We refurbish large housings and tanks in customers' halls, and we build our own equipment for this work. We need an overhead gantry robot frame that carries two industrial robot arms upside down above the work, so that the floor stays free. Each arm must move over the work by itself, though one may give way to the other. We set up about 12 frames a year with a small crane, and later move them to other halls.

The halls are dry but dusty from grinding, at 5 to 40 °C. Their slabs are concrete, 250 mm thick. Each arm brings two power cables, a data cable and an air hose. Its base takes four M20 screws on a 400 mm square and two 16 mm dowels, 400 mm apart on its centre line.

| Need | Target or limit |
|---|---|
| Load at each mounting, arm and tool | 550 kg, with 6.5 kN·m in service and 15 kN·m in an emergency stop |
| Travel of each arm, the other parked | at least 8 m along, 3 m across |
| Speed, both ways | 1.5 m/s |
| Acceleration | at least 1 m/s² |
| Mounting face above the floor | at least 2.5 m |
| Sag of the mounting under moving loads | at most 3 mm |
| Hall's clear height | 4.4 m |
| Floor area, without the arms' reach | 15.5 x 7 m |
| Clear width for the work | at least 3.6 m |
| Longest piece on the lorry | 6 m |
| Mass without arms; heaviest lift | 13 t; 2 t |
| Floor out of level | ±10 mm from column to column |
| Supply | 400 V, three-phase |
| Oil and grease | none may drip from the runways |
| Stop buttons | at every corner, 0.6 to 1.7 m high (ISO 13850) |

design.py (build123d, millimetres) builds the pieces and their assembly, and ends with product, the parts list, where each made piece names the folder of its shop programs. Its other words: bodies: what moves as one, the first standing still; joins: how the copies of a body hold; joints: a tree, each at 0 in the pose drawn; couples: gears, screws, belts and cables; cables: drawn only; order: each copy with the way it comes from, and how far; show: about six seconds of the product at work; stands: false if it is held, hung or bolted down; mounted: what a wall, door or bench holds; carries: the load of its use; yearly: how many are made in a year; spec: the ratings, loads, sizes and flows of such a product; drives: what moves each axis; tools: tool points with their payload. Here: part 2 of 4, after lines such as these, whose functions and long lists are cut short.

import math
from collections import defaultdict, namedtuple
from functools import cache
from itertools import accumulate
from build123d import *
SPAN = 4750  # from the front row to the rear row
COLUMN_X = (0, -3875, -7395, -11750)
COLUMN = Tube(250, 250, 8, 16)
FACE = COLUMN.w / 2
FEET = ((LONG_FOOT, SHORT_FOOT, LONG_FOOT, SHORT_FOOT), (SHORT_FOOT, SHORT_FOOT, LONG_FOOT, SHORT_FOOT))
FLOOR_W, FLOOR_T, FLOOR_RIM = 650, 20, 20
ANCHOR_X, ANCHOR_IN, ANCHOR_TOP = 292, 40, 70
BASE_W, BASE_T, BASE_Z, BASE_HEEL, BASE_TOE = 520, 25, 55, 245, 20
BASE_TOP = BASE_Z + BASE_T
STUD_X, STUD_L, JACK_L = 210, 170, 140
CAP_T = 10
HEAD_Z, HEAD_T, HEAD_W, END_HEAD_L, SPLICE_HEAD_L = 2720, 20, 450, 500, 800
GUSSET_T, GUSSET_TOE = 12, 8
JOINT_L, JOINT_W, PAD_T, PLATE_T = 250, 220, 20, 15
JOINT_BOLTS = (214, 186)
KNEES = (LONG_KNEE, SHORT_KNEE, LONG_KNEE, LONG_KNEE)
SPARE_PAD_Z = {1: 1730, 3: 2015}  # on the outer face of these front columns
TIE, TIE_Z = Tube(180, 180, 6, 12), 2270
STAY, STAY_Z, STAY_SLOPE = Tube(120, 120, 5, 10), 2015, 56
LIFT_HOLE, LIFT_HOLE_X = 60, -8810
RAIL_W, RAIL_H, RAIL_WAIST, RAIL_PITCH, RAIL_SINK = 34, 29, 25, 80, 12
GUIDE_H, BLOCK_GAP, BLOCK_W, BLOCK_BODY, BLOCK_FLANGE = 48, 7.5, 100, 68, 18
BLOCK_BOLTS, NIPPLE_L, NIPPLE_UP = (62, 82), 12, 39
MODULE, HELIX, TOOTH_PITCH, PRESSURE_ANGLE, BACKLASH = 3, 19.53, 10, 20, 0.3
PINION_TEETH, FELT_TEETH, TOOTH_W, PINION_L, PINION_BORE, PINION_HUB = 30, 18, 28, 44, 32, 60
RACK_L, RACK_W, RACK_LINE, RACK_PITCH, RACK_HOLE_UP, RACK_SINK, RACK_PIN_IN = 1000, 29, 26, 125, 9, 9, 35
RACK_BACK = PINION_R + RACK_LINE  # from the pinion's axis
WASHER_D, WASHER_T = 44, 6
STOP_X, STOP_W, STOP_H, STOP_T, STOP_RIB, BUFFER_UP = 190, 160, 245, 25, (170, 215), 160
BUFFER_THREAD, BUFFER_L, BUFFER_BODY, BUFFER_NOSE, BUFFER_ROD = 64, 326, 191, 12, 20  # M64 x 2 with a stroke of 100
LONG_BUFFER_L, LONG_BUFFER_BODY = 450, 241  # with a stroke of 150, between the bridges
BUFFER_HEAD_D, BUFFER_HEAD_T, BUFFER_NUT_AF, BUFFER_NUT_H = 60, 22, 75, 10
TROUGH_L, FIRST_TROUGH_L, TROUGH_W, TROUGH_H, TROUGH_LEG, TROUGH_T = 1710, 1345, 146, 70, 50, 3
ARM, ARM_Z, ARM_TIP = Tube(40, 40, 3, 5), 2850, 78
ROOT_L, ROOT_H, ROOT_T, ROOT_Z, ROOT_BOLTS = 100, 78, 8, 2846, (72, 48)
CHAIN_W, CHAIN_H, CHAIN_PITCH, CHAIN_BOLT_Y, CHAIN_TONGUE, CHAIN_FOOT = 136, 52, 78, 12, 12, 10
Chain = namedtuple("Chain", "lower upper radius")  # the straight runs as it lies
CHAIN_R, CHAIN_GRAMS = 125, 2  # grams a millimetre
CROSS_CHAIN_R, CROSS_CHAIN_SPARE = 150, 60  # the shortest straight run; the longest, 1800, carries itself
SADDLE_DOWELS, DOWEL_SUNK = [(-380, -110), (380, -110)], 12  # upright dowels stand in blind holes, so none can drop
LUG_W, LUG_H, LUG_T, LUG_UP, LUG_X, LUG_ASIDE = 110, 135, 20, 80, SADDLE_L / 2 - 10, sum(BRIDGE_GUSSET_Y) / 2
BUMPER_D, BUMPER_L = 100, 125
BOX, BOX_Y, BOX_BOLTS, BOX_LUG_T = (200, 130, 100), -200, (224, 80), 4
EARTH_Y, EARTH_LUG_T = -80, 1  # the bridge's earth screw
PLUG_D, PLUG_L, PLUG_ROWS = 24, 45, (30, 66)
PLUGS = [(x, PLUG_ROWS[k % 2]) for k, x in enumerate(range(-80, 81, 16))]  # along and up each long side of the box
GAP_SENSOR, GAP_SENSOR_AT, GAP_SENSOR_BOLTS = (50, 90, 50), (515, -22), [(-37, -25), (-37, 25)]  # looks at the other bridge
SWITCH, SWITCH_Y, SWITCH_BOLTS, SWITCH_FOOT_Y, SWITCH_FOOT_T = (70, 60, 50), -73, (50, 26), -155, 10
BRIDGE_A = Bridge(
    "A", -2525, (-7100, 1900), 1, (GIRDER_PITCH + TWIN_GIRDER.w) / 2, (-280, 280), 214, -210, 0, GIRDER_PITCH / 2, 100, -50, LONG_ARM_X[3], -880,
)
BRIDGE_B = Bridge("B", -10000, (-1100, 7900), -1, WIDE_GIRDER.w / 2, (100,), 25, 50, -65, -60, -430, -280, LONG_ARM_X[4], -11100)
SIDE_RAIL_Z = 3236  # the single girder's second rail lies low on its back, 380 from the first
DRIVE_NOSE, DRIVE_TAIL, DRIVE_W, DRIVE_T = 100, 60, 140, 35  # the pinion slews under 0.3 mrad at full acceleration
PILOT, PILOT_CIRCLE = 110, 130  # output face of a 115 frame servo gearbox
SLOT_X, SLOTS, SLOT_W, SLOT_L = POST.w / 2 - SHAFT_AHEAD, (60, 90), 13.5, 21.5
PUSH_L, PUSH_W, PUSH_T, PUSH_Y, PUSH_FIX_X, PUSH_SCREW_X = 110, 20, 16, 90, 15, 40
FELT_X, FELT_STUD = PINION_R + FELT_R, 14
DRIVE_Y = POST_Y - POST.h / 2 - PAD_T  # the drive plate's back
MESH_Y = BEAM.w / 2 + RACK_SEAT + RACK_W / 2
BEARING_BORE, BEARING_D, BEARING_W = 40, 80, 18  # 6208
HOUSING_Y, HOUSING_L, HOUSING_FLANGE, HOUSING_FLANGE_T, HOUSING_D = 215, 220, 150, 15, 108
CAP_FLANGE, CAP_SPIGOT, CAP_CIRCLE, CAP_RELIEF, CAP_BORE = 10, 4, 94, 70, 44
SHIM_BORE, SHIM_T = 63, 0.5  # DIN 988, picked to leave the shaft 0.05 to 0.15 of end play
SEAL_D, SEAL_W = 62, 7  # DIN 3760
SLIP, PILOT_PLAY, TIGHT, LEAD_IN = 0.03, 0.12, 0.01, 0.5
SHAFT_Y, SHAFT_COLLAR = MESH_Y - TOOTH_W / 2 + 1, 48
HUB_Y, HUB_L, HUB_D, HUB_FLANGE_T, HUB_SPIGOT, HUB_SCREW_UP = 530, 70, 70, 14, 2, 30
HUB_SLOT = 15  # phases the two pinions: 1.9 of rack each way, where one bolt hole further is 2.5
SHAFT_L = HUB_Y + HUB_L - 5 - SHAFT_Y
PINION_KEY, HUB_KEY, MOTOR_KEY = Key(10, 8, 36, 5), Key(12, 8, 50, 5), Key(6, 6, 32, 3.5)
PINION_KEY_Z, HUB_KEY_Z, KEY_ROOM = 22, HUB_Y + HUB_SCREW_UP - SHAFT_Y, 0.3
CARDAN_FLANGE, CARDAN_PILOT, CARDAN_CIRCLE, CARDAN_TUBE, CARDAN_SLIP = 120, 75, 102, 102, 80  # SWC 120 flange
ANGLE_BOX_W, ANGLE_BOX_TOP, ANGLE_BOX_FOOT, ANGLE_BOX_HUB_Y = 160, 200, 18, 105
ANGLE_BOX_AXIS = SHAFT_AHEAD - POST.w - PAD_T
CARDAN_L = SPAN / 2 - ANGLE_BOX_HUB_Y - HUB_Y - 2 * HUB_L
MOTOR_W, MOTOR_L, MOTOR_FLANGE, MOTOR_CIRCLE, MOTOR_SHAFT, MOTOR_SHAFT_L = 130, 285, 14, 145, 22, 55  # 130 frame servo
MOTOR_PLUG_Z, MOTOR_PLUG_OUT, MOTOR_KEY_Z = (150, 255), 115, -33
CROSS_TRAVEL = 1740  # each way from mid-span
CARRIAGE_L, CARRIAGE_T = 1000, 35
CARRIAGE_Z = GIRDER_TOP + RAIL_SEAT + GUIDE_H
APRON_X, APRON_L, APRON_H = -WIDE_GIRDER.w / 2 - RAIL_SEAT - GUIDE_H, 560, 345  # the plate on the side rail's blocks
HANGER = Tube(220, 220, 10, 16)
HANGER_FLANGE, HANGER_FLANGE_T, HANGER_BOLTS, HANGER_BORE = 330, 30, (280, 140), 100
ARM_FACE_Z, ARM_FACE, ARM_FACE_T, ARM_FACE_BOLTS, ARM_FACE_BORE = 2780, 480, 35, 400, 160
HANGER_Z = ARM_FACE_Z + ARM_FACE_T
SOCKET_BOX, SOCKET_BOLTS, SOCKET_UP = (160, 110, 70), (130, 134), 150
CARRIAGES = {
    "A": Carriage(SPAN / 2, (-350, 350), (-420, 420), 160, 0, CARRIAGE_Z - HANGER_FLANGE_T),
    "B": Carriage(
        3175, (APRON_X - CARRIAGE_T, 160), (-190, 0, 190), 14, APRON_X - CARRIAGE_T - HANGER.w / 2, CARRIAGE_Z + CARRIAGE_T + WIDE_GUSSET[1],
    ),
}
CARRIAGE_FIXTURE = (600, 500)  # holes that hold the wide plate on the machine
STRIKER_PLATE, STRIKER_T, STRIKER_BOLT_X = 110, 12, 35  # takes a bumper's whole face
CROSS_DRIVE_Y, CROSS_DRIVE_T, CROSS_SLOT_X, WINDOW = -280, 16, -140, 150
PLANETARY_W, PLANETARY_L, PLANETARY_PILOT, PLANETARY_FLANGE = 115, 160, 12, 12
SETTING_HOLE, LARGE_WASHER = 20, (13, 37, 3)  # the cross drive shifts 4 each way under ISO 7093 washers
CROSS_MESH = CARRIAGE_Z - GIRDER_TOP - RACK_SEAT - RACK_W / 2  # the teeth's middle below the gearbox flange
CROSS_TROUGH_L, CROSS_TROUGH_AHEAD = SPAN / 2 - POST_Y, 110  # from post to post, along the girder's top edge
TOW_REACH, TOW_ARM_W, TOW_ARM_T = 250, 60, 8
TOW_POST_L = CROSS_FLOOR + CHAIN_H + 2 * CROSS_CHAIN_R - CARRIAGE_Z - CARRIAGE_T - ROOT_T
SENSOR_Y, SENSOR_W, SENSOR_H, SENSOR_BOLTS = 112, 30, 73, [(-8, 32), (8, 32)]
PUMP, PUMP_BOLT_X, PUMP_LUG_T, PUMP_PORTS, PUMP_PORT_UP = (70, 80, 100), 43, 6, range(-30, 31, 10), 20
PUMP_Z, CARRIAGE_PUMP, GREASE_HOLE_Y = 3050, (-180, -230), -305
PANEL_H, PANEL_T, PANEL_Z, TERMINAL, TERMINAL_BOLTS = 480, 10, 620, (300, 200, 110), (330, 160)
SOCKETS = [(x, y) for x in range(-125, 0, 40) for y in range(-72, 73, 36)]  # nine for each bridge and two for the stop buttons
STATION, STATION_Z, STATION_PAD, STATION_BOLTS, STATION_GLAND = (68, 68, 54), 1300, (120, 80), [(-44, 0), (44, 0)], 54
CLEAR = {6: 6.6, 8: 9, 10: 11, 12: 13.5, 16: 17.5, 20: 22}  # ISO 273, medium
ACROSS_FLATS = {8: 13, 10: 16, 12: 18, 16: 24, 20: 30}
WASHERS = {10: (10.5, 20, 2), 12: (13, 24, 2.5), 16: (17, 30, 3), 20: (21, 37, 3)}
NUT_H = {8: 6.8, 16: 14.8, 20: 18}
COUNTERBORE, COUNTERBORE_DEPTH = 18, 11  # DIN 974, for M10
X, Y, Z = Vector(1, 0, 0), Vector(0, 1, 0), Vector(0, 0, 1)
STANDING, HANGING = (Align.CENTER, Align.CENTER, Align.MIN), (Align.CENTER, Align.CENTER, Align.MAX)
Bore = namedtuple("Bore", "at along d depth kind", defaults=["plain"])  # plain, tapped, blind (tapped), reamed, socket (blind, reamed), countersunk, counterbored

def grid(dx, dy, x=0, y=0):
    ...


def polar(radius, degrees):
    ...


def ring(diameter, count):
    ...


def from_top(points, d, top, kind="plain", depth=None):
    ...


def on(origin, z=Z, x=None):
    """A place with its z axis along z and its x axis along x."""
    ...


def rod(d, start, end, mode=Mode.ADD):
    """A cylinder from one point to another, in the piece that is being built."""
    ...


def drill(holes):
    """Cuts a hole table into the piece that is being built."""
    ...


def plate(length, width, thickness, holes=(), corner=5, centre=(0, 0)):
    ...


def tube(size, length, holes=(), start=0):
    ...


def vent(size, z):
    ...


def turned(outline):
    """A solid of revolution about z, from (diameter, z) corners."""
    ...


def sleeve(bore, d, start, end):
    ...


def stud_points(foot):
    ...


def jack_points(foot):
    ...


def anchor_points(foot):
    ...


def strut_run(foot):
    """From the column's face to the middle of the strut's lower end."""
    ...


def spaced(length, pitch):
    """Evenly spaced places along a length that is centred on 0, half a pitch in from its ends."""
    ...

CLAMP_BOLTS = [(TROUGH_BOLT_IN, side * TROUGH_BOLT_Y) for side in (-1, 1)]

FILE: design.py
CAP_L = CAP_FLANGE + CAP_SPIGOT
SEAL_Z = CAP_FLANGE - SEAL_W
CAP_OUTSIDE = [
    (HOUSING_D - 2, 0), (HOUSING_D, 1), (HOUSING_D, CAP_FLANGE), (BEARING_D - PILOT_PLAY, CAP_FLANGE),
    (BEARING_D - PILOT_PLAY, CAP_L - LEAD_IN), (BEARING_D - 1.1, CAP_L),
]
CAP_INSIDE = [
    (CAP_RELIEF, CAP_L), (CAP_RELIEF, CAP_L - 2), (SEAL_D + 1, CAP_L - 2), (SEAL_D, CAP_L - 3), (SEAL_D, SEAL_Z), (CAP_BORE, SEAL_Z),
    (CAP_BORE, 0),
]
CAP_HOLES = [Bore((x, y, 0), (0, 0, 1), CLEAR[6], CAP_FLANGE) for x, y in ring(CAP_CIRCLE, 4)]


def make_bearing_cap():
    with BuildPart() as part:
        add(turned(CAP_OUTSIDE + CAP_INSIDE))
        drill(CAP_HOLES)
    return part.part


COLLAR_Z = (HOUSING_Y + CAP_SPIGOT + BEARING_W - SHAFT_Y, HOUSING_Y + HOUSING_L - CAP_SPIGOT - SHIM_T - BEARING_W - SHAFT_Y)
SHAFT_STEPS = [  # diameter, from, to: pinion seat, seal track, bearing seat, collar, bearing seat, seal track and hub seat
    (PINION_BORE - SLIP, 0, PINION_L - 1),
    (BEARING_BORE - SLIP, PINION_L - 1, COLLAR_Z[0] - BEARING_W),
    (BEARING_BORE + TIGHT, COLLAR_Z[0] - BEARING_W, COLLAR_Z[0]),
    (SHAFT_COLLAR, *COLLAR_Z),
    (BEARING_BORE + TIGHT, COLLAR_Z[1], COLLAR_Z[1] + BEARING_W),
    (BEARING_BORE - SLIP, COLLAR_Z[1] + BEARING_W, SHAFT_L),
]
SHAFT_KEYS = ((PINION_KEY, PINION_BORE, PINION_KEY_Z), (HUB_KEY, BEARING_BORE, HUB_KEY_Z))
SHAFT_HOLES = [Bore((0, 0, 0), (0, 0, 1), 10, 22, "blind")]


def key_place(key, d, z):
    """On the floor of the keyway of a shaft along z; the keyway opens toward +x."""
    return on((d / 2 - key.sunk, 0, z), X, Z)


def keyway(key, d, z):
    with BuildPart() as room:
        with BuildSketch(key_place(key, d, z)):
            SlotOverall(key.length, key.w)
        extrude(amount=key.h)
    return room.part


def keyway_top(key, d):
    return d / 2 + key.h - key.sunk + KEY_ROOM


def broach(key, d, start, end):
    with Locations((0, 0, start)):
        Box(keyway_top(key, d), key.w, end - start, align=(Align.MIN, Align.CENTER, Align.MIN), mode=Mode.SUBTRACT)


def make_pinion_shaft():
    with BuildPart() as part:
        for d, start, end in SHAFT_STEPS:
            rod(d, (0, 0, start), (0, 0, end))
        ends = part.edges().filter_by(GeomType.CIRCLE).sort_by(Axis.Z)
        chamfer([ends[0], ends[-1]], 1)
        for key, d, z in SHAFT_KEYS:
            add(keyway(key, d, z), mode=Mode.SUBTRACT)
        drill(SHAFT_HOLES)
    return part.part


HUB_OUTSIDE = [
    (HUB_D - 2, 0), (HUB_D, 1), (HUB_D, HUB_L - HUB_FLANGE_T), (CARDAN_FLANGE, HUB_L - HUB_FLANGE_T), (CARDAN_FLANGE, HUB_L),
    (CARDAN_PILOT - SLIP, HUB_L), (CARDAN_PILOT - SLIP, HUB_L + HUB_SPIGOT - LEAD_IN), (CARDAN_PILOT - 1, HUB_L + HUB_SPIGOT),
]
HUB_INSIDE = [(BEARING_BORE + 2, HUB_L + HUB_SPIGOT), (BEARING_BORE, HUB_L + HUB_SPIGOT - 1), (BEARING_BORE, 1), (BEARING_BORE + 2, 0)]
HUB_HOLES = [Bore((HUB_D / 2, 0, HUB_SCREW_UP), (-1, 0, 0), 8, 13, "tapped")]
CARDAN_BOLTS = ring(CARDAN_CIRCLE, 8)


def make_flange_hub():
    with BuildPart() as part:
        add(turned(HUB_OUTSIDE + HUB_INSIDE))
        broach(HUB_KEY, BEARING_BORE, 0, HUB_L + HUB_SPIGOT)
        with BuildSketch(*[on((x, y, HUB_L), Z, (-y, x, 0)) for x, y in CARDAN_BOLTS]):
            SlotOverall(HUB_SLOT, CLEAR[10])
        extrude(amount=-HUB_FLANGE_T, mode=Mode.SUBTRACT)
        drill(HUB_HOLES)
    return part.part


def make_pinion_washer():
    return sleeve(CLEAR[10], WASHER_D, 0, WASHER_T)


# ======== Cross carriages


def cross_pinion_x(bridge):
    return bridge.rack_x - RACK_BACK


def tow_post_x(bridge):
    return bridge.face + CROSS_TROUGH_AHEAD - TOW_REACH


def carriage_block_bolts(bridge):
    return [point for x in bridge.rails_x for y in CARRIAGES[bridge.name].block_y for point in grid(*BLOCK_BOLTS[::-1], x, y)]


HANGER_POINTS = grid(*HANGER_BOLTS) + grid(*HANGER_BOLTS[::-1])
HANGER_DOWELS = grid(HANGER_BOLTS[0], HANGER_BOLTS[0])[::3]
STRIKER_BOLTS = [(-STRIKER_BOLT_X, 0), (STRIKER_BOLT_X, 0)]


def carriage_holes(bridge):
    t, drive_x, slot_y = CARRIAGE_T, cross_pinion_x(bridge), CROSS_DRIVE_Y + CROSS_SLOT_X
    holes = (
        from_top(carriage_block_bolts(bridge), CLEAR[10], t, "counterbored")
        + from_top(grid(*SLOTS[::-1], drive_x, slot_y), SETTING_HOLE, t)
        + from_top([(drive_x - PUSH_Y, slot_y + y) for y in (-PUSH_FIX_X, PUSH_FIX_X)], 8, t, "tapped")
        + from_top([(CARRIAGE_PUMP[0] + x, GREASE_HOLE_Y) for x in PUMP_PORTS], CLEAR[6], t)  # the grease lines pass through these
        + from_top([(CARRIAGE_PUMP[0] + x, CARRIAGE_PUMP[1]) for x in (-PUMP_BOLT_X, PUMP_BOLT_X)], 6, t, "blind", 13)
        + from_top(grid(*ROOT_BOLTS[::-1], tow_post_x(bridge)), 8, t, "blind", 16)
        + [Bore((bridge.bumper_x + x, end * CARRIAGE_L / 2, t / 2), (0, -end, 0), 8, 21, "blind") for end in (-1, 1) for x, _ in STRIKER_BOLTS]
    )
    if bridge is BRIDGE_A:
        holes += from_top(HANGER_POINTS, CLEAR[16], t) + from_top(HANGER_DOWELS, 16, t, "reamed") + from_top(grid(*CARRIAGE_FIXTURE), CLEAR[6], t)
    return holes


def carriage_plate(bridge):
    left, right = CARRIAGES[bridge.name].sides
    with BuildPart() as part:
        with BuildSketch():
            with Locations(((left + right) / 2, 0)):
                RectangleRounded(right - left, CARRIAGE_L, 15)
            with Locations((cross_pinion_x(bridge), CROSS_DRIVE_Y)):
                RectangleRounded(WINDOW, WINDOW, 15, mode=Mode.SUBTRACT)
            if bridge is BRIDGE_A:  # the arm's lines go down into the hanger
                Circle(HANGER_BORE / 2, mode=Mode.SUBTRACT)
        extrude(amount=CARRIAGE_T)
        drill(carriage_holes(bridge))
    return part.part


def make_carriage_plate_a():
    return carriage_plate(BRIDGE_A)


def make_carriage_plate_b():
    return carriage_plate(BRIDGE_B)


APRON_BOLTS = [point for y in CARRIAGES["B"].block_y for point in grid(*BLOCK_BOLTS, y, CARRIAGE_Z - SIDE_RAIL_Z)]  # along, and down from its top
APRON_HOLES = from_top(APRON_BOLTS, CLEAR[10], CARRIAGE_T, "counterbored")


def make_carriage_apron():
    return plate(APRON_L, APRON_H, CARRIAGE_T, APRON_HOLES, centre=(0, APRON_H / 2))


def hanger_holes(bridge):
    holes = [Bore((0, HANGER.h / 2, SOCKET_UP), (0, -1, 0), LIFT_HOLE, HANGER.wall)]
    holes += [Bore((x, HANGER.h / 2, z), (0, -1, 0), 6, HANGER.wall, "tapped") for x, z in grid(*SOCKET_BOLTS, 0, SOCKET_UP)]
    if bridge is BRIDGE_B:  # the middle side block's screws go in through both walls
        holes += [
            Bore((-way * HANGER.w / 2, y, z), (way, 0, 0), COUNTERBORE + 4, HANGER.wall)
            for way in (-1, 1)
            for y, z in grid(*BLOCK_BOLTS, 0, SIDE_RAIL_Z - HANGER_Z)
        ]
    return holes


def arm_hanger(bridge):
    return tube(HANGER, CARRIAGES[bridge.name].hanger_top - HANGER_Z, hanger_holes(bridge))


def make_arm_hanger_a():
    return arm_hanger(BRIDGE_A)


def make_arm_hanger_b():
    return arm_hanger(BRIDGE_B)


HANGER_FLANGE_HOLES = from_top(HANGER_POINTS, 16, HANGER_FLANGE_T, "tapped") + from_top(HANGER_DOWELS, 16, HANGER_FLANGE_T, "socket", DOWEL_SUNK)


def make_hanger_flange():
    return plate(HANGER_FLANGE, HANGER_FLANGE, HANGER_FLANGE_T, HANGER_FLANGE_HOLES + from_top([(0, 0)], HANGER_BORE, HANGER_FLANGE_T), 15)


def make_hanger_end_plate():
    return plate(HANGER.w, HANGER.h, CAP_T, from_top([(0, 0)], LIFT_HOLE, CAP_T), HANGER.r)


ARM_FACE_HOLES = from_top(grid(ARM_FACE_BOLTS, ARM_FACE_BOLTS), 20, ARM_FACE_T, "tapped")
ARM_FACE_HOLES += from_top([(side * ARM_FACE_BOLTS / 2, 0) for side in (-1, 1)], 16, ARM_FACE_T, "reamed")


def make_arm_flange():
    return plate(ARM_FACE, ARM_FACE, ARM_FACE_T, ARM_FACE_HOLES + from_top([(0, 0)], ARM_FACE_BORE, ARM_FACE_T), 40)


STRIKER_HOLES = from_top(STRIKER_BOLTS, CLEAR[8], STRIKER_T, "countersunk")


def make_striker_plate():
    return plate(STRIKER_PLATE, STRIKER_PLATE, STRIKER_T, STRIKER_HOLES)


TOW_POST_HOLES = vent(ARM, TOW_POST_L / 2)


def make_tow_post():
    return tube(ARM, TOW_POST_L, TOW_POST_HOLES)


TOW_ARM_BOLTS = [(TOW_REACH + side * CHAIN_BOLT_Y, 0) for side in (-1, 1)]
TOW_ARM_HOLES = from_top(TOW_ARM_BOLTS, CLEAR[6], TOW_ARM_T)


def make_tow_arm():
    return plate(TOW_REACH + TOW_ARM_W, TOW_ARM_W, TOW_ARM_T, TOW_ARM_HOLES, centre=(TOW_REACH / 2, 0))


# ======== Bought: guides, racks and pinions


def rail_bar(length, play=0):
    w, n, h = RAIL_W / 2 + play, RAIL_WAIST / 2 + play, RAIL_H
    with BuildPart() as bar:
        with BuildSketch(Plane.YZ):
            Polygon(
                (0, 0), (w, 0), (w, h * 0.45), (n, h * 0.58), (n, h * 0.68), (w, h * 0.8), (w, h * 0.95 + play),
                (w - h * 0.05, h + play), (0, h + play), align=None,
            )
            mirror(about=Plane.YZ)
        extrude(amount=length / 2, both=True)
    return bar.part


def make_rail(length):
    with BuildPart() as part:
        add(rail_bar(length))
        with Locations(*[(x, 0, RAIL_H) for x in spaced(length, RAIL_PITCH)]):
            CounterBoreHole(CLEAR[8] / 2, 7, RAIL_SINK, RAIL_H)
    return part.part


def make_guide_block(block):
    with BuildPart() as part:
        with Locations((0, 0, GUIDE_H)):
            Box(block.steel, BLOCK_BODY, GUIDE_H - BLOCK_GAP, align=HANGING)
            Box(block.steel, BLOCK_W, BLOCK_FLANGE, align=HANGING)
        with Locations((0, 0, BLOCK_GAP)):  # end caps with wipers
            Box(block.length, BLOCK_BODY - 2, GUIDE_H - BLOCK_GAP - 0.5, align=STANDING)
        rod(8, (0, 0, NIPPLE_UP), (block.length / 2 + NIPPLE_L, 0, NIPPLE_UP))
        add(rail_bar(block.length, 0.05), mode=Mode.SUBTRACT)
        drill(from_top(grid(*BLOCK_BOLTS), 10, GUIDE_H, "tapped", BLOCK_FLANGE))
    return part.part


FLANK = math.tan(math.radians(PRESSURE_ANGLE)) / math.cos(math.radians(HELIX))  # slope of a flank, square to the axis
SKEW = math.tan(math.radians(HELIX))


def rack_pins(length):
    return [(side * (length / 2 - RACK_PIN_IN), -RACK_HOLE_UP) for side in (-1, 1)]


def make_rack(length):
    """Its back lies on y = 0, its teeth point to -y, and its seat is z = 0."""
    root, tip = -RACK_LINE + 1.25 * MODULE, -RACK_W - 1
    half = [TOOTH_PITCH / 4 - (y + RACK_LINE) * FLANK for y in (root, tip)]
    with BuildPart() as part:
        Box(length, RACK_W, RACK_W, align=(Align.CENTER, Align.MAX, Align.MIN))
        with BuildSketch(), Locations((SKEW * RACK_W / 2, 0)), GridLocations(TOOTH_PITCH, 0, length // TOOTH_PITCH + 3, 1):
            Polygon((-half[1], tip), (half[1], tip), (half[0], root), (-half[0], root), align=None)
        extrude(amount=RACK_W * math.hypot(1, SKEW), dir=Vector(-SKEW, 0, 1).normalized(), mode=Mode.SUBTRACT)
        with Locations(*[(x, -RACK_HOLE_UP, RACK_W) for x in spaced(length, RACK_PITCH)]):
            CounterBoreHole(5, 7.5, RACK_SINK, RACK_W)
        drill(from_top(rack_pins(length), 8, RACK_W))
    return part.part


def helical_wheel(teeth, hand):
    """Involute teeth about z = 0, where one of them points along +x."""
    pitch_r, angle = teeth * TOOTH_PITCH / math.tau, math.atan(FLANK)
    base_r, root_r, tip_r = pitch_r * math.cos(angle), pitch_r - 1.25 * MODULE, pitch_r + MODULE
    twist = hand * math.degrees(TOOTH_W * SKEW / pitch_r)

    def flank(middle, side):
        rolls = [(r, math.acos(min(base_r / r, 1))) for r in (root_r, pitch_r, tip_r)]
        return [
            polar(r, middle + side * math.degrees((TOOTH_PITCH / 2 - BACKLASH) / 2 / pitch_r + FLANK - angle - math.tan(roll) + roll))
            for r, roll in rolls
        ]

    with BuildPart() as part:
        with BuildSketch(Plane.XY.offset(-TOOTH_W / 2), mode=Mode.PRIVATE) as outline:
            with BuildLine():
                for k in range(teeth):
                    middle = k * 360 / teeth - twist / 2
                    rising, falling = flank(middle, -1), flank(middle, 1)
                    ThreePointArc(*rising)
                    Line(rising[-1], falling[-1])
                    ThreePointArc(*falling[::-1])
                    Line(falling[0], flank(middle + 360 / teeth, -1)[0])
            make_face()
        add(Solid.extrude_linear_with_rotation(outline.sketch.face(), (0, 0, -TOOTH_W / 2), (0, 0, TOOTH_W), twist))
    return part.part


def make_pinion():
    start, end = -TOOTH_W / 2, PINION_L - TOOTH_W / 2
    with BuildPart() as part:
        add(helical_wheel(PINION_TEETH, 1))
        rod(PINION_HUB, (0, 0, 0), (0, 0, end))
        add(turned([(0, start), (PINION_BORE, start), (PINION_BORE, end - 1), (PINION_BORE + 2, end), (0, end)]), mode=Mode.SUBTRACT)
        broach(PINION_KEY, PINION_BORE, start, end)
    return part.part


def make_felt_wheel():
    with BuildPart() as part:
        add(helical_wheel(FELT_TEETH, -1))
        Hole(6.05)
    return part.part


FELT_REACH = DRIVE_Y - DRIVE_T - MESH_Y  # from the drive plate to the middle of the teeth
CROSS_FELT_REACH = CROSS_MESH - CROSS_DRIVE_T
FELT_NIPPLE = (22, 0, -7)


def make_felt_axle(reach):
    with BuildPart() as part:
        rod(10, (0, 0, 0), (0, 0, FELT_STUD))
        rod(22, (0, 0, 0), (0, 0, TOOTH_W / 2 + 0.2 - reach))
        rod(12, (0, 0, 0), (0, 0, -reach - TOOTH_W / 2 - 4))
        rod(20, (0, 0, -reach - TOOTH_W / 2 - 0.2), (0, 0, -reach - TOOTH_W / 2 - 4))
        rod(8, (0, 0, FELT_NIPPLE[2]), FELT_NIPPLE)
    return part.part


# ======== Bought: motors, gearboxes, cardan shafts and bearings


def square_body(width, start, end, corner=10, screws=()):
    """A square housing along z; it is fluted over its screws."""
    with BuildPart() as part:
        with BuildSketch(Plane.XY.offset(start)):
            RectangleRounded(width, width, corner)
            for x, y in screws:
                with Locations((x + math.copysign(10, x), y + math.copysign(10, y))):
                    RectangleRounded(40, 40, 9, mode=Mode.SUBTRACT)
        extrude(amount=end - start)
    return part.part


MOTOR_BOLTS = ring(MOTOR_CIRCLE, 4)
STATOR, BRAKE, ENCODER = (112, 20, 165), (104, 190, 230), (60, 240, 270)  # diameter, from, to
ROTOR_D = 80  # medium inertia, 0.0034 kg m2


def make_servo_housing():
    with BuildPart() as part:
        add(square_body(MOTOR_W, 0, MOTOR_FLANGE))
        add(square_body(MOTOR_W - 4, MOTOR_FLANGE, STATOR[2], screws=MOTOR_BOLTS))
        add(square_body(MOTOR_W, STATOR[2], ENCODER[1], screws=MOTOR_BOLTS))
        add(square_body(MOTOR_W - 30, ENCODER[1], MOTOR_L, 25))
        rod(PILOT - SLIP, (0, 0, -6), (0, 0, 0))
        for z in MOTOR_PLUG_Z:  # keyed M23 plugs: power with brake, and encoder
            rod(PLUG_D, (0, 0, z), (MOTOR_PLUG_OUT, 0, z))
            rod(PLUG_D + 6, (MOTOR_W / 2 + 8, 0, z), (MOTOR_W / 2 + 26, 0, z))
        for d, start, end in (STATOR, BRAKE, ENCODER, (MOTOR_SHAFT + 0.06, -6, ENCODER[2])):
            rod(d, (0, 0, start), (0, 0, end), Mode.SUBTRACT)
        drill(from_top(MOTOR_BOLTS, CLEAR[8], MOTOR_FLANGE))
    return part.part


def make_servo_stator():
    return sleeve(ROTOR_D + 2, *STATOR)


def make_servo_brake():
    return sleeve(MOTOR_SHAFT + 0.4, *BRAKE)


def make_servo_encoder():
    return sleeve(MOTOR_SHAFT + 0.4, *ENCODER)


def make_servo_rotor():
    with BuildPart() as part:
        rod(MOTOR_SHAFT, (0, 0, -MOTOR_SHAFT_L), (0, 0, ENCODER[2] - 5))
        rod(ROTOR_D, (0, 0, STATOR[1] + 20), (0, 0, STATOR[2] - 20))
        rod(32, (0, 0, STATOR[1] + 0.1), (0, 0, STATOR[2] - 0.1))
        add(keyway(MOTOR_KEY, MOTOR_SHAFT, MOTOR_KEY_Z), mode=Mode.SUBTRACT)
    return part.part


INPUT_D, INPUT_Z = 50, (-100, -12)  # a gearbox's input sleeve, from the motor's flange
SUN_D, SUN_L = 20, 25  # its input pinion


def motor_seat_holes(top):
    return from_top(MOTOR_BOLTS, 8, top, "tapped", 20)


def motor_seat(top):
    """Cuts the motor's pilot, its screw holes and the room of the input sleeve into a gearbox."""
    rod(PILOT, (0, 0, top - 7), (0, 0, top), Mode.SUBTRACT)
    rod(INPUT_D - 14, (0, 0, top + INPUT_Z[1]), (0, 0, top), Mode.SUBTRACT)
    rod(INPUT_D + 0.06, (0, 0, top + INPUT_Z[0] - 0.1), (0, 0, top + INPUT_Z[1] + 0.1), Mode.SUBTRACT)
    rod(SUN_D + 0.4, (0, 0, 0), (0, 0, top), Mode.SUBTRACT)
    drill(motor_seat_holes(top))


def make_gearbox_input(reach):
    with BuildPart() as part:
        rod(INPUT_D, (0, 0, INPUT_Z[0]), (0, 0, INPUT_Z[1]))
        rod(SUN_D, (0, 0, -reach), (0, 0, INPUT_Z[0]))
        rod(MOTOR_SHAFT + 0.02, (0, 0, -MOTOR_SHAFT_L - 2), (0, 0, 0), Mode.SUBTRACT)
        broach(MOTOR_KEY, MOTOR_SHAFT, -MOTOR_SHAFT_L - 2, 0)
    return part.part


CROWN_D, CROWN_W = 140, 60  # the bevel gearbox's output wheel


def make_bevel_gearbox_case():
    half = ANGLE_BOX_W / 2
    with BuildPart() as part:
        with BuildSketch(Plane.XZ):
            RectangleRounded(190, 190, 35)
        extrude(amount=half, both=True)
        with BuildSketch(Plane.YZ.offset(-ANGLE_BOX_AXIS)):
            RectangleRounded(JOINT_W, JOINT_L, 12)
        extrude(amount=ANGLE_BOX_FOOT)
        with BuildSketch(*[Plane.XZ.offset(y) for y in range(-60, 61, 30)]):  # cooling ribs
            with Locations((6, -3)):
                RectangleRounded(194, 198, 40)
        extrude(amount=3, both=True)
        rod(130, (0, -half - 12, 0), (0, half + 12, 0))
        rod(116, (0, 0, 0), (0, 0, ANGLE_BOX_TOP))
        add(square_body(MOTOR_W + 10, ANGLE_BOX_TOP - 30, ANGLE_BOX_TOP))
        rod(BEARING_BORE + SLIP, (0, -ANGLE_BOX_W, 0), (0, ANGLE_BOX_W, 0), Mode.SUBTRACT)
        rod(CROWN_D + 10, (0, -CROWN_W / 2 - 0.1, 0), (0, CROWN_W / 2 + 0.1, 0), Mode.SUBTRACT)
        motor_seat(ANGLE_BOX_TOP)
        drill([Bore((-ANGLE_BOX_AXIS, y, z), (1, 0, 0), CLEAR[12], ANGLE_BOX_FOOT) for z, y in grid(*JOINT_BOLTS)])
    return part.part


def make_bevel_gearbox_output():
    end = ANGLE_BOX_HUB_Y + HUB_L - 5
    with BuildPart() as part:
        Cylinder((BEARING_BORE - SLIP) / 2, 2 * end)
        Cylinder(CROWN_D / 2, CROWN_W)
        for side in (-1, 1):
            add(keyway(HUB_KEY, BEARING_BORE, side * (ANGLE_BOX_HUB_Y + HUB_SCREW_UP)), mode=Mode.SUBTRACT)
    return part.part


CARRIER, PLANETARY_NECK = (90, 15, 50), 45
PLANETARY_TIP = 1 - CROSS_MESH - TOOTH_W / 2


def make_planetary_gearbox_case():
    with BuildPart() as part:
        add(square_body(PLANETARY_W, 0, PLANETARY_FLANGE))
        rod(PILOT - PILOT_PLAY, (0, 0, -PLANETARY_PILOT), (0, 0, PLANETARY_L))
        add(square_body(MOTOR_W, PLANETARY_L - 40, PLANETARY_L))
        rod(PLANETARY_NECK + 0.06, (0, 0, -PLANETARY_PILOT), (0, 0, CARRIER[1]), Mode.SUBTRACT)
        rod(CARRIER[0] + 4, (0, 0, CARRIER[1] - 0.1), (0, 0, CARRIER[2] + 0.1), Mode.SUBTRACT)
        motor_seat(PLANETARY_L)
        drill(from_top(ring(PILOT_CIRCLE, 4), CLEAR[8], PLANETARY_FLANGE))
    return part.part


def make_planetary_gearbox_output():
    with BuildPart() as part:
        rod(CARRIER[0], (0, 0, CARRIER[1]), (0, 0, CARRIER[2]))
        rod(PLANETARY_NECK, (0, 0, PLANETARY_TIP + PINION_L - 1), (0, 0, CARRIER[1]))
        rod(PINION_BORE - SLIP, (0, 0, PLANETARY_TIP), (0, 0, 0))
        rod(SUN_D + 0.4, (0, 0, CARRIER[2] - SUN_L - 0.2), (0, 0, CARRIER[2]), Mode.SUBTRACT)
        add(keyway(PINION_KEY, PINION_BORE, PLANETARY_TIP + PINION_KEY_Z), mode=Mode.SUBTRACT)
        drill([Bore((0, 0, PLANETARY_TIP), (0, 0, 1), 10, 22, "blind")])
    return part.part


def cardan_fork():
    """A yoke whose cross lies at the origin, with its eyes along x and its root toward -z."""
    with BuildPart() as part:
        with BuildSketch(Plane.YZ):
            Circle(26)
            Polygon((-36, -58), (36, -58), (26, 0), (-26, 0), align=None)
        extrude(amount=CARDAN_FLANGE / 2, both=True)
        Cylinder(CARDAN_FLANGE / 2 - 2, 200, mode=Mode.INTERSECT)
        with BuildSketch(Plane.XZ):
            RectangleRounded(72, 56, 14)
        extrude(amount=CARDAN_FLANGE, both=True, mode=Mode.SUBTRACT)
        rod(30, (-CARDAN_FLANGE / 2, 0, 0), (CARDAN_FLANGE / 2, 0, 0))  # journal and bearing cups
    return part.part


CARDAN_CROSS, CARDAN_FLANGE_T, CARDAN_SLIP_L, CARDAN_NECK, CARDAN_NECK_L = 70, 13, 330, 72, 18


def make_cardan_shaft():
    fork, root, nut_room = cardan_fork(), CARDAN_CROSS + 50, sleeve(CARDAN_NECK, CARDAN_FLANGE + 2, 0, CARDAN_NECK_L)
    with BuildPart() as part:
        rod(CARDAN_SLIP, (0, 0, root), (0, 0, CARDAN_SLIP_L))
        add(turned([
            (0, CARDAN_SLIP_L - 15), (CARDAN_SLIP, CARDAN_SLIP_L - 15), (CARDAN_TUBE, CARDAN_SLIP_L),
            (CARDAN_TUBE, CARDAN_L - root - 20), (CARDAN_SLIP, CARDAN_L - root), (0, CARDAN_L - root),
        ]))
        for end in (Location(), on((0, 0, CARDAN_L), -Z)):
            with Locations(end):
                add(turned([
                    (0, 3), (CARDAN_PILOT, 3), (CARDAN_PILOT, LEAD_IN), (CARDAN_PILOT + 1, 0), (CARDAN_FLANGE, 0),
                    (CARDAN_FLANGE, CARDAN_FLANGE_T), (0, CARDAN_FLANGE_T),
                ]))
            with Locations(end * Pos(0, 0, CARDAN_CROSS)):
                Box(44, 44, 36)
            with Locations(end * Pos(0, 0, CARDAN_CROSS), end * on((0, 0, CARDAN_CROSS), -Z, Y)):
                add(fork)
            with Locations(end * Pos(0, 0, CARDAN_FLANGE_T)):  # plain holes, and a neck that leaves room for their nuts
                add(nut_room, mode=Mode.SUBTRACT)
                with Locations(*CARDAN_BOLTS):
                    Cylinder(CLEAR[10] / 2, CARDAN_FLANGE_T, align=HANGING, mode=Mode.SUBTRACT)
    return part.part


def make_bearing_inner_ring():
    """With its row of balls."""
    with BuildPart() as part:
        add(turned([
            (BEARING_BORE + 2, 0), (53, 0), (53, BEARING_W), (BEARING_BORE + 2, BEARING_W), (BEARING_BORE, BEARING_W - 1),
            (BEARING_BORE, 1),
        ]))
        with Locations((0, 0, BEARING_W / 2)):
            Torus(30, 6)
    return part.part


def make_bearing_outer_ring():
    """With its two seals."""
    with BuildPart() as part:
        add(turned([
            (53.1, 0.5), (68, 0.5), (68, 0), (BEARING_D - 2, 0), (BEARING_D, 1), (BEARING_D, BEARING_W - 1),
            (BEARING_D - 2, BEARING_W), (68, BEARING_W), (68, BEARING_W - 0.5), (53.1, BEARING_W - 0.5),
        ]))
        with Locations((0, 0, BEARING_W / 2)):
            Torus(30, 6.05, mode=Mode.SUBTRACT)
    return part.part


def make_bearing_shim():
    return sleeve(SHIM_BORE, BEARING_D - PILOT_PLAY, 0, SHIM_T)


def make_shaft_seal():
    return turned([
        (43, 0), (SEAL_D - 1.5, 0), (SEAL_D, 0.7), (SEAL_D, SEAL_W), (56, SEAL_W), (56, 2), (44, 2), (45, 6), (43, 6.6),
        (BEARING_BORE, 5), (43, 2),
    ])


def make_key(key):
    with BuildPart() as part:
        with BuildSketch():
            SlotOverall(key.length, key.w)
        extrude(amount=key.h)
        chamfer(part.faces().filter_by(Axis.Z).edges(), 0.4)
    return part.part


# ======== Bought: buffers, chains, lubricators and electrics


BUFFER_FRONT = -STOP_T - BUFFER_NOSE
BUFFER_BACK = BUFFER_FRONT + BUFFER_BODY
BUFFER_TIP = BUFFER_BACK - BUFFER_L
LONG_BUFFER_BACK = BUFFER_FRONT + LONG_BUFFER_BODY
LONG_BUFFER_TIP = LONG_BUFFER_BACK - LONG_BUFFER_L


def make_buffer_body(end):
    d = BUFFER_THREAD
    return turned([
        (BUFFER_ROD + 0.1, BUFFER_FRONT), (d, BUFFER_FRONT), (d, end - 3), (d - 6, end), (0, end), (0, end - 30),
        (BUFFER_ROD + 0.1, end - 30),
    ])


def make_buffer_plunger(tip):
    return sleeve(0, BUFFER_ROD, tip + BUFFER_HEAD_T, 0)


def make_buffer_head(z):
    d = BUFFER_HEAD_D
    return turned([(0, z), (d - 8, z), (d, z + 4), (d, z + BUFFER_HEAD_T), (0, z + BUFFER_HEAD_T)])


def make_bumper():
    return turned([(0, 2 - LUG_T), (16, 2 - LUG_T), (16, 0), (BUMPER_D, 0), (BUMPER_D, BUMPER_L - 12), (BUMPER_D - 20, BUMPER_L), (0, BUMPER_L)])


def travel_chain(bridge):
    return Chain(abs(bridge.bend - bridge.anchor), abs(bridge.bend - bridge.x - bridge.tow_x), CHAIN_R)


def cross_chain(bridge):
    off_middle = SPAN / 2 - CARRIAGES[bridge.name].y  # toward the front, where the bend lies
    return Chain(CROSS_CHAIN_SPARE + (CROSS_TRAVEL + off_middle) / 2, CROSS_CHAIN_SPARE + (CROSS_TRAVEL - off_middle) / 2, CROSS_CHAIN_R)


@cache
def energy_chain(chain):
    """From its fixed end at the origin it runs along +x, turns up and comes back."""
    lower, upper, radius = chain
    bend, half, inner = math.pi * radius, CHAIN_H / 2, CHAIN_W / 2 - 8
    length = lower + bend + upper

    def along(s):
        turn = math.degrees(min(max(s - lower, 0), bend) / radius)
        x, z = polar(radius, turn - 90)
        return Pos(min(s, lower) + x - max(s - lower - bend, 0), 0, half + radius + z) * Rot(0, -turn, 0)

    with BuildPart(mode=Mode.PRIVATE) as link:  # two side plates and two cross bars
        Box(CHAIN_PITCH * 2 / 3, CHAIN_W, CHAIN_H - 8)
        Box(CHAIN_PITCH, 2 * inner + 2, CHAIN_H - 16, mode=Mode.SUBTRACT)
    with BuildPart() as part:
        with BuildSketch(Plane.XZ.offset(inner), Plane.XZ.offset(-inner - 5)):  # side bands
            with Locations((lower, half + radius)):
                Circle(radius + half)
                Circle(radius - half, mode=Mode.SUBTRACT)
                Rectangle(4 * radius, 4 * radius, align=(Align.MAX, Align.CENTER), mode=Mode.SUBTRACT)
            for run, z in ((lower, half), (upper, half + 2 * radius)):
                with Locations((lower, z)):
                    Rectangle(run + 20, CHAIN_H, align=(Align.MAX, Align.CENTER))
        extrude(amount=5)
        with Locations(*[along(s + length / 2) for s in spaced(length, length / round(length / CHAIN_PITCH))]):
            add(link.part)
        for x, bottom, top, d in (
            (0, -TROUGH_T, CHAIN_FOOT, CLEAR[6]), (lower - upper, CHAIN_H + 2 * radius - CHAIN_TONGUE, CHAIN_H + 2 * radius, 6),
        ):  # end brackets
            with Locations((x + 12, 0, bottom)):
                Box(56, 42, top - bottom, align=STANDING)
            drill(from_top([(x, -CHAIN_BOLT_Y), (x, CHAIN_BOLT_Y)], d, top, depth=top - bottom))
    return part.part


def make_chain_fixed_run(chain):
    return split(energy_chain(chain), Plane.XY.offset(CHAIN_H + 0.1), Keep.BOTTOM)


def make_chain_moving_run(chain):
    return split(energy_chain(chain), Plane.XY.offset(CHAIN_H + 0.4), Keep.TOP)


def make_lubricator():
    w, depth, height = PUMP
    with BuildPart() as part:
        add(plate(2 * PUMP_BOLT_X + 16, 30, PUMP_LUG_T, from_top([(-PUMP_BOLT_X, 0), (PUMP_BOLT_X, 0)], CLEAR[6], PUMP_LUG_T)))
        add(plate(w, depth, height / 2, corner=6))
        rod(w - 8, (0, 0, 0), (0, 0, height))  # grease cartridge
        for x in PUMP_PORTS:
            rod(8, (x, 0, PUMP_PORT_UP), (x, -depth / 2 - 10, PUMP_PORT_UP))
    return part.part


def make_junction_box():
    w, depth, height = BOX
    with BuildPart() as part:
        add(plate(BOX_BOLTS[0] + 20, BOX_BOLTS[1] + 20, BOX_LUG_T, from_top(grid(*BOX_BOLTS), CLEAR[6], BOX_LUG_T)))
        add(plate(w, depth, height - 10, corner=8))
        for x, z in PLUGS:
            rod(PLUG_D, (x, -depth / 2 - PLUG_L, z), (x, depth / 2 + PLUG_L, z))
        with Locations((0, 0, BOX_LUG_T)):
            add(plate(w - 6, depth - 6, height), mode=Mode.SUBTRACT)
            Box(w - 20, 35, 8, align=STANDING)  # DIN rail and its terminals
            with GridLocations(8, 0, 22, 1):
                Box(7, 45, 42, align=STANDING)
    return part.part

def make_junction_box_lid():
    w, depth, height = BOX
    with BuildPart() as part:
        with Locations((0, 0, height - 10)):
            add(plate(w, depth, 10, corner=8))
            add(plate(w - 6, depth - 6, 7), mode=Mode.SUBTRACT)
        with Locations(*[(x, y, height) for x, y in grid(w - 20, depth - 20)]):  # captive screws
            Cylinder(4, 2, align=STANDING)
    return part.part


def make_connector_box():
    height, w, depth = TERMINAL
    with BuildPart() as part:
        add(plate(TERMINAL_BOLTS[0] + 24, TERMINAL_BOLTS[1] + 24, BOX_LUG_T, from_top(grid(*TERMINAL_BOLTS), CLEAR[6], BOX_LUG_T)))
        add(plate(height, w, depth, corner=8))
        with Locations(*[(x, y, depth) for x, y in SOCKETS]):
            Cylinder(PLUG_D / 2, PLUG_L, align=STANDING)
        with Locations((80, 0, depth)):  # emergency stop
            add(turned([(0, 0), (60, 0), (60, 2), (28, 2), (28, 20), (40, 20), (40, 30), (30, 35), (0, 35)]))
        with Locations(*[(x, y, depth / 2) for x, y in grid(130, w)]):  # heavy-duty sockets for the leads of the cabinet and both arm controllers
            Box(110, 56, 44)
    return part.part


def make_arm_socket_box():
    """Its four lines come in through the neck at its back; the arm's own short leads plug in at the front."""
    w, height, depth = SOCKET_BOX
    with BuildPart() as part:
        add(plate(SOCKET_BOLTS[0] + 20, SOCKET_BOLTS[1] + 20, BOX_LUG_T, from_top(grid(*SOCKET_BOLTS), CLEAR[6], BOX_LUG_T)))
        add(plate(w, height, depth, corner=8))
        Cylinder(LIFT_HOLE / 2 - 1, HANGER.wall, align=HANGING)
        with Locations(*[(x, 0, depth) for x in spaced(w, w / 4)]):
            Cylinder(PLUG_D / 2 + 3, PLUG_L / 2, align=STANDING)
    return part.part


def make_stop_station():
    with BuildPart() as part:
        add(plate(2 * STATION_BOLTS[1][0] + 18, 24, BOX_LUG_T, from_top(STATION_BOLTS, CLEAR[6], BOX_LUG_T)))
        add(plate(*STATION))
        rod(20, (0, -STATION_GLAND, STATION[2] / 2), (0, STATION_GLAND, STATION[2] / 2))
    return part.part


def make_stop_mushroom():
    z = STATION[2]
    return turned([(0, z), (28, z), (28, z + 20), (40, z + 20), (40, z + 30), (30, z + 35), (0, z + 35)])


def make_distance_sensor():
    """Its lens faces the other bridge's reflector, and its reflector that bridge's lens."""
    length, w, height = GAP_SENSOR
    with BuildPart() as part:
        add(plate(length, w - 20, BOX_LUG_T, from_top(GAP_SENSOR_BOLTS, CLEAR[6], BOX_LUG_T), centre=(-length / 2, 0)))
        add(plate(*GAP_SENSOR, corner=3))
        rod(30, (0, w / 4, height / 2), (length / 2 + 4, w / 4, height / 2))
        with Locations((length / 2, -w / 4, height / 2)):
            Box(6, 36, 36)
    return part.part


def make_travel_switch():
    """Its foot reaches out beyond the beam, where a key gets at the screws."""
    out = SWITCH_Y - SWITCH_FOOT_Y
    with BuildPart() as part:
        add(plate(*SWITCH))
        add(plate(SWITCH[0], out + 24, SWITCH_FOOT_T, from_top(grid(*SWITCH_BOLTS, 0, out), CLEAR[6], SWITCH_FOOT_T), centre=(0, out / 2 + 12)))
    return part.part


EARTH_BARREL = (22, 0, 3.5)


def make_earth_lug():
    with BuildPart() as part:
        add(plate(22, 12, EARTH_LUG_T, from_top([(0, 0)], CLEAR[6], EARTH_LUG_T), centre=(5, 0)))
        rod(6.5, (10, 0, EARTH_BARREL[2]), EARTH_BARREL)
    return part.part


def make_grommet(wall):
    d = LIFT_HOLE
    return turned([(d - 12, 4), (d + 10, 4), (d + 10, 0), (d, 0), (d, -wall), (d + 4, -wall), (d - 2, -wall - 5), (d - 12, -wall - 5)])


# A bridge's nine lines lie side by side, power outside and signals in the middle. The thickest bends at 8 diameters in the chains.
LANE_D, LANE_GAP, LANE_UP, CLAMP_W = (15, 13, 10, 9, 8, 9, 10, 13, 15), 2, 12, 130
LANES = [end - d / 2 + (k - len(LANE_D) // 2) * LANE_GAP - sum(LANE_D) / 2 for k, (d, end) in enumerate(zip(LANE_D, accumulate(LANE_D)))]


def make_cable_clamp():
    """It takes the weight of the cables that hang at a trough's end, or under a girder."""
    with BuildPart() as part:
        add(plate(44, CLAMP_W, TROUGH_T, from_top(CLAMP_BOLTS, CLEAR[6], TROUGH_T), centre=(23, 0)))
        add(plate(22, CLAMP_W, 2 * (TROUGH_T + LANE_UP), centre=(34, 0)))
        drill([Bore((20, lane, TROUGH_T + LANE_UP), (1, 0, 0), d, 30) for lane, d in zip(LANES, LANE_D)])
    return part.part


def make_cross_switch():
    with BuildPart() as part:
        add(plate(SENSOR_W, 56, 10, from_top(SENSOR_BOLTS, CLEAR[6], 10), 3, (0, 28 - SENSOR_W / 2)))
        add(plate(SENSOR_W, SENSOR_W, SENSOR_H, corner=3))
    return part.part


# ======== Bought: fasteners


def hexagon(across, start, height):
    with BuildPart() as part:
        with BuildSketch(Plane.XY.offset(start)):
            RegularPolygon(across / 2, 6, major_radius=False)
        extrude(amount=height)
    return part.part


def make_stud(d, length):
    return turned([(0, -length), (d - 1.2, -length), (d, 0.6 - length), (d, 0), (0, 0)])


def make_cap_screw(d, length):
    head, key = {6: (10, 5), 8: (13, 6), 10: (16, 8), 12: (18, 10)}[d]
    with BuildPart() as part:
        add(make_stud(d, length))
        Cylinder(head / 2, d, align=STANDING)
        add(hexagon(key, 0.45 * d, d), mode=Mode.SUBTRACT)
    return part.part


def make_button_screw(length):
    with BuildPart() as part:
        add(make_stud(6, length))
        add(turned([(0, 0), (10.5, 0), (10.5, 0.5), (9.5, 1.3), (4.8, 3.3), (0, 3.3)]))
        add(hexagon(4, 1.3, 2), mode=Mode.SUBTRACT)
    return part.part


def make_countersunk_screw(length):
    with BuildPart() as part:
        add(make_stud(8, length))
        Cone(4, 8.95, 4.95, align=HANGING)
        add(hexagon(5, -3.5, 3.5), mode=Mode.SUBTRACT)
    return part.part


def make_set_screw(length):
    with BuildPart() as part:
        add(make_stud(8, length))
        add(hexagon(4, -4.5, 4.5), mode=Mode.SUBTRACT)
    return part.part


def make_bolt(d, length):
    with BuildPart() as part:
        add(make_stud(d, length))
        add(hexagon(ACROSS_FLATS[d], 0, {8: 5.3, 10: 6.4, 12: 7.5, 16: 10, 20: 12.5}[d]))
    return part.part


def make_nut(d, across, height):
    with BuildPart() as part:
        add(hexagon(across, 0, height))
        Hole(d / 2)
    return part.part


def make_lock_nut():
    with BuildPart() as part:
        add(make_nut(10, ACROSS_FLATS[10], 8.4))
        add(turned([(10, 8.4), (15, 8.4), (12.8, 11.4), (10, 11.4)]))
    return part.part


def make_washer(d):
    bore, outside, thickness = WASHERS[d]
    return sleeve(bore, outside, 0, thickness)


def make_large_washer():
    bore, outside, thickness = LARGE_WASHER
    return sleeve(bore, outside, 0, thickness)


def make_dowel(d, length):
    return turned([(0, 0), (0.8 * d, 0), (d, d / 10), (d, length - d / 10), (0.8 * d, length), (0, length)])


# ======== Where each copy stands, what it is welded to, and the order of assembly

PLACES, BODIES = defaultdict(list), defaultdict(list, frame=[])
ORDER, JOINS, JOINTS, COUPLES, DRIVES, TOOLS, MOUNTED = [], [], [], [], [], [], []
ROWS = ((0, 1), (SPAN, -1))  # a row's y, and the way to the other row
TURN_PER_MM = 360 / (PINION_TEETH * TOOTH_PITCH)
MOTOR_TORQUE, MOTOR_RPM, EFFICIENCY, PAYLOAD, ARM_LEVER = 11.7, 4500, 0.95, 550, 1200
MOTOR_PEAK = {"travel": 28, "cross": 16}  # the amplifiers hold it there for the gearboxes; the motor could give 28.5


class Stage:
    """Copies that are put in one after the other, in a frame of their own. With a name they are built aside as a group."""

    def __init__(self, frame=Location(), body="frame", name=None):
        self.frame, self.body, self.name, self.steps = frame, body, name, [] if name else ORDER

    def way(self, vector):
        return [round(v, 4) + 0.0 for v in (self.frame * Pos(vector)).position - self.frame.position]

    def place(self, piece, at, body=None):
        PLACES[piece].append(self.frame * at)
        copy = f"{piece}-{len(PLACES[piece])}"
        BODIES[body or self.body].append(copy)
        return copy

    def step(self, copies, way, travel, **more):
        route = {"path": [self.way(move) for move in way]} if isinstance(way, list) else {"from": self.way(way), "travel": travel}
        self.steps.append({"put": copies, **route, **more})

    def put(self, piece, places, way=None, travel=100, weld=(), press=(), body=None, **more):
        """Without a way, the copies come in along their own z."""
        places = places if isinstance(places, list) else [places]
        copies = [self.place(piece, at, body) for at in places]
        self.step(copies, Plane(places[0]).z_dir if way is None else way, travel, **more)
        JOINS.extend([other, copy, kind] for kind, others in (("weld", weld), ("press", press)) for other in others for copy in copies)
        return copies

    def each(self, piece, places, *route, **more):
        """One copy after the other."""
        return [self.put(piece, at, *route, **more)[0] for at in places]

    def unit(self, parts, at, way, travel):
        """The parts of one bought unit, each with its body."""
        copies = [self.place(piece, at * (own[0] if own else Location()), body) for piece, body, *own in parts]
        self.step(copies, way, travel)
        return copies

    def fit(self, group, way, travel=300, **more):
        self.steps.append({"group": group.name, "steps": group.steps})
        self.step(["@" + group.name], way, travel, **more)


def over(frames, points, z=0):
    return [frame * Pos(x, y, z) for frame in (frames if isinstance(frames, list) else [frames]) for x, y in points]


def web(origin, foot, up):
    """The place of a gusset whose foot and height run these ways from its corner."""
    return on(origin, foot.cross(up), foot)


def bolt_joint(stage, plate_at, slotted=False, plain=30):
    """The screws come in from the sides, past the tube. Over slots they have washers. plain: their length in round holes."""
    plane = Plane(plate_at)
    stack = (("Washer M12", PLATE_T), ("Screw M12x35", PLATE_T + WASHERS[12][2])) if slotted else ((f"Screw M12x{plain}", PLATE_T),)
    for side in (-1, 1):
        points = [point for point in grid(*JOINT_BOLTS) if point[1] * side > 0]
        for piece, z in stack:
            stage.put(piece, over(plate_at, points, z), [plane.z_dir * (plain + 8), plane.y_dir * side * 400])


def anchor_down(site, piece, points):
    # The slab holds a floor plate by its anchors; their bonded length is left out with the slab
    MOUNTED.extend(site.put(piece, Location()))
    MOUNTED.extend(site.put("Resin anchor", over(Location(), points, ANCHOR_TOP)))
    site.put("Washer M20", over(Location(), points, FLOOR_T))
    site.put("Nut M20", over(Location(), points, FLOOR_T + WASHERS[20][2]))


def station_place(row, index):
    """On the pad of a corner column's stop button, with y up."""
    y, inward = ROWS[row]
    out = -X if index == 0 else Y * inward
    return on(Vector(COLUMN_X[index], y, STATION_Z) + out * (FACE + PANEL_T), out, Z.cross(out))


def head_length(index):
    return END_HEAD_L if index in (0, 3) else SPLICE_HEAD_L


def stand_column(row, index):
    (y, inward), foot = ROWS[row], FEET[row][index]
    frame = on((COLUMN_X[index], y, 0), Z, X * inward)
    foot_frame = frame * Rot(0, 0, -90 * inward if index == 3 else 0)
    site, shop = Stage(foot_frame), Stage(foot_frame, name=f"column {row + 1}.{index + 1}")
    anchor_down(site, f"{foot.name} floor plate", anchor_points(foot))
    site.put("Anchor stud", over(Location(), stud_points(foot), STUD_L), travel=30)
    site.put("Nut M20", over(Location(), stud_points(foot), BASE_Z - NUT_H[20]), travel=STUD_L)
    base = shop.put(f"{foot.name} base plate", Pos(0, 0, BASE_Z))
    column = shop.put("Column", Pos(0, 0, BASE_TOP), weld=base)
    box = shop.put(f"{foot.name} foot box", on((0, -FACE, BASE_TOP + FACE), -Y, Z), weld=base + column)
    shop.put("Foot end plate", on((0, -foot.reach, BASE_TOP + FACE), -Y), weld=box)
    cos, sin = polar(1, foot.rake)
    shop.put(f"{foot.name} strut", on((0, -FACE - strut_run(foot), BASE_TOP + COLUMN.w), (0, sin, cos), (0, cos, -sin)), -Y, 600, column + box)
    for side in (-1, 1):
        for gusset_y in foot.gussets:
            shop.put(
                "Column gusset", web((side * FACE, gusset_y, BASE_TOP), X * side, Z), X * side, 200,
                base + (box if gusset_y < -FACE else column),
            )
    shop.frame = frame
    head = shop.put("End head plate" if index in (0, 3) else "Splice head plate", Pos(0, 0, HEAD_Z), weld=column)
    shop.each("Column gusset", [web(out * FACE + Z * HEAD_Z, out, -Z) for out in [Y, -Y] + [X, -X] * (index in (0, 3))], -Z, 100, column + head)
    if index in (1, 2):
        flanks = [Y * side * (FACE - COLUMN.r - GUSSET_T / 2) + Z * HEAD_Z for side in (-1, 1)]
        shop.put("Head gusset", [web(out * FACE + flank, out, -Z) for out in (X, -X) for flank in flanks], -Z, 100, column + head)
    pads = [(out, KNEES[index].z) for out in (X, -X)] + {0: [(X * inward, TIE_Z)], 1: [(Y, TIE_Z)], 2: [], 3: [(-X * inward, TIE_Z)]}[index]
    if row == 0 and index in SPARE_PAD_Z:
        pads.append((-Y, SPARE_PAD_Z[index]))
    for out, z in pads + [(-X, STAY_Z)] * ((row, index) == (1, 0)):
        shop.put("Joint pad", on(out * FACE + Z * z, out, Z), weld=column)
    if (row, index) == (0, 1):
        shop.put("Box pad", on((-FACE, 0, PANEL_Z), -X, Z), weld=column)
    if index in (0, 3):
        shop.frame = station_place(row, index)
        shop.put("Station pad", Pos(0, 0, -PANEL_T), weld=column)
    site.fit(shop, Z, 200)
    site.put("Washer M20", over(Location(), stud_points(foot), BASE_TOP))
    for k in range(2):
        site.put("Nut M20", over(Location(), stud_points(foot), BASE_TOP + WASHERS[20][2] + k * NUT_H[20]))
    site.put("Nut M20", over(Location(), jack_points(foot), BASE_TOP))
    for x, y in jack_points(foot):
        site.put("Bolt M20x140", Pos(x, y, FLOOR_T + JACK_L), [Z * JACK_L, X * 3 * x])
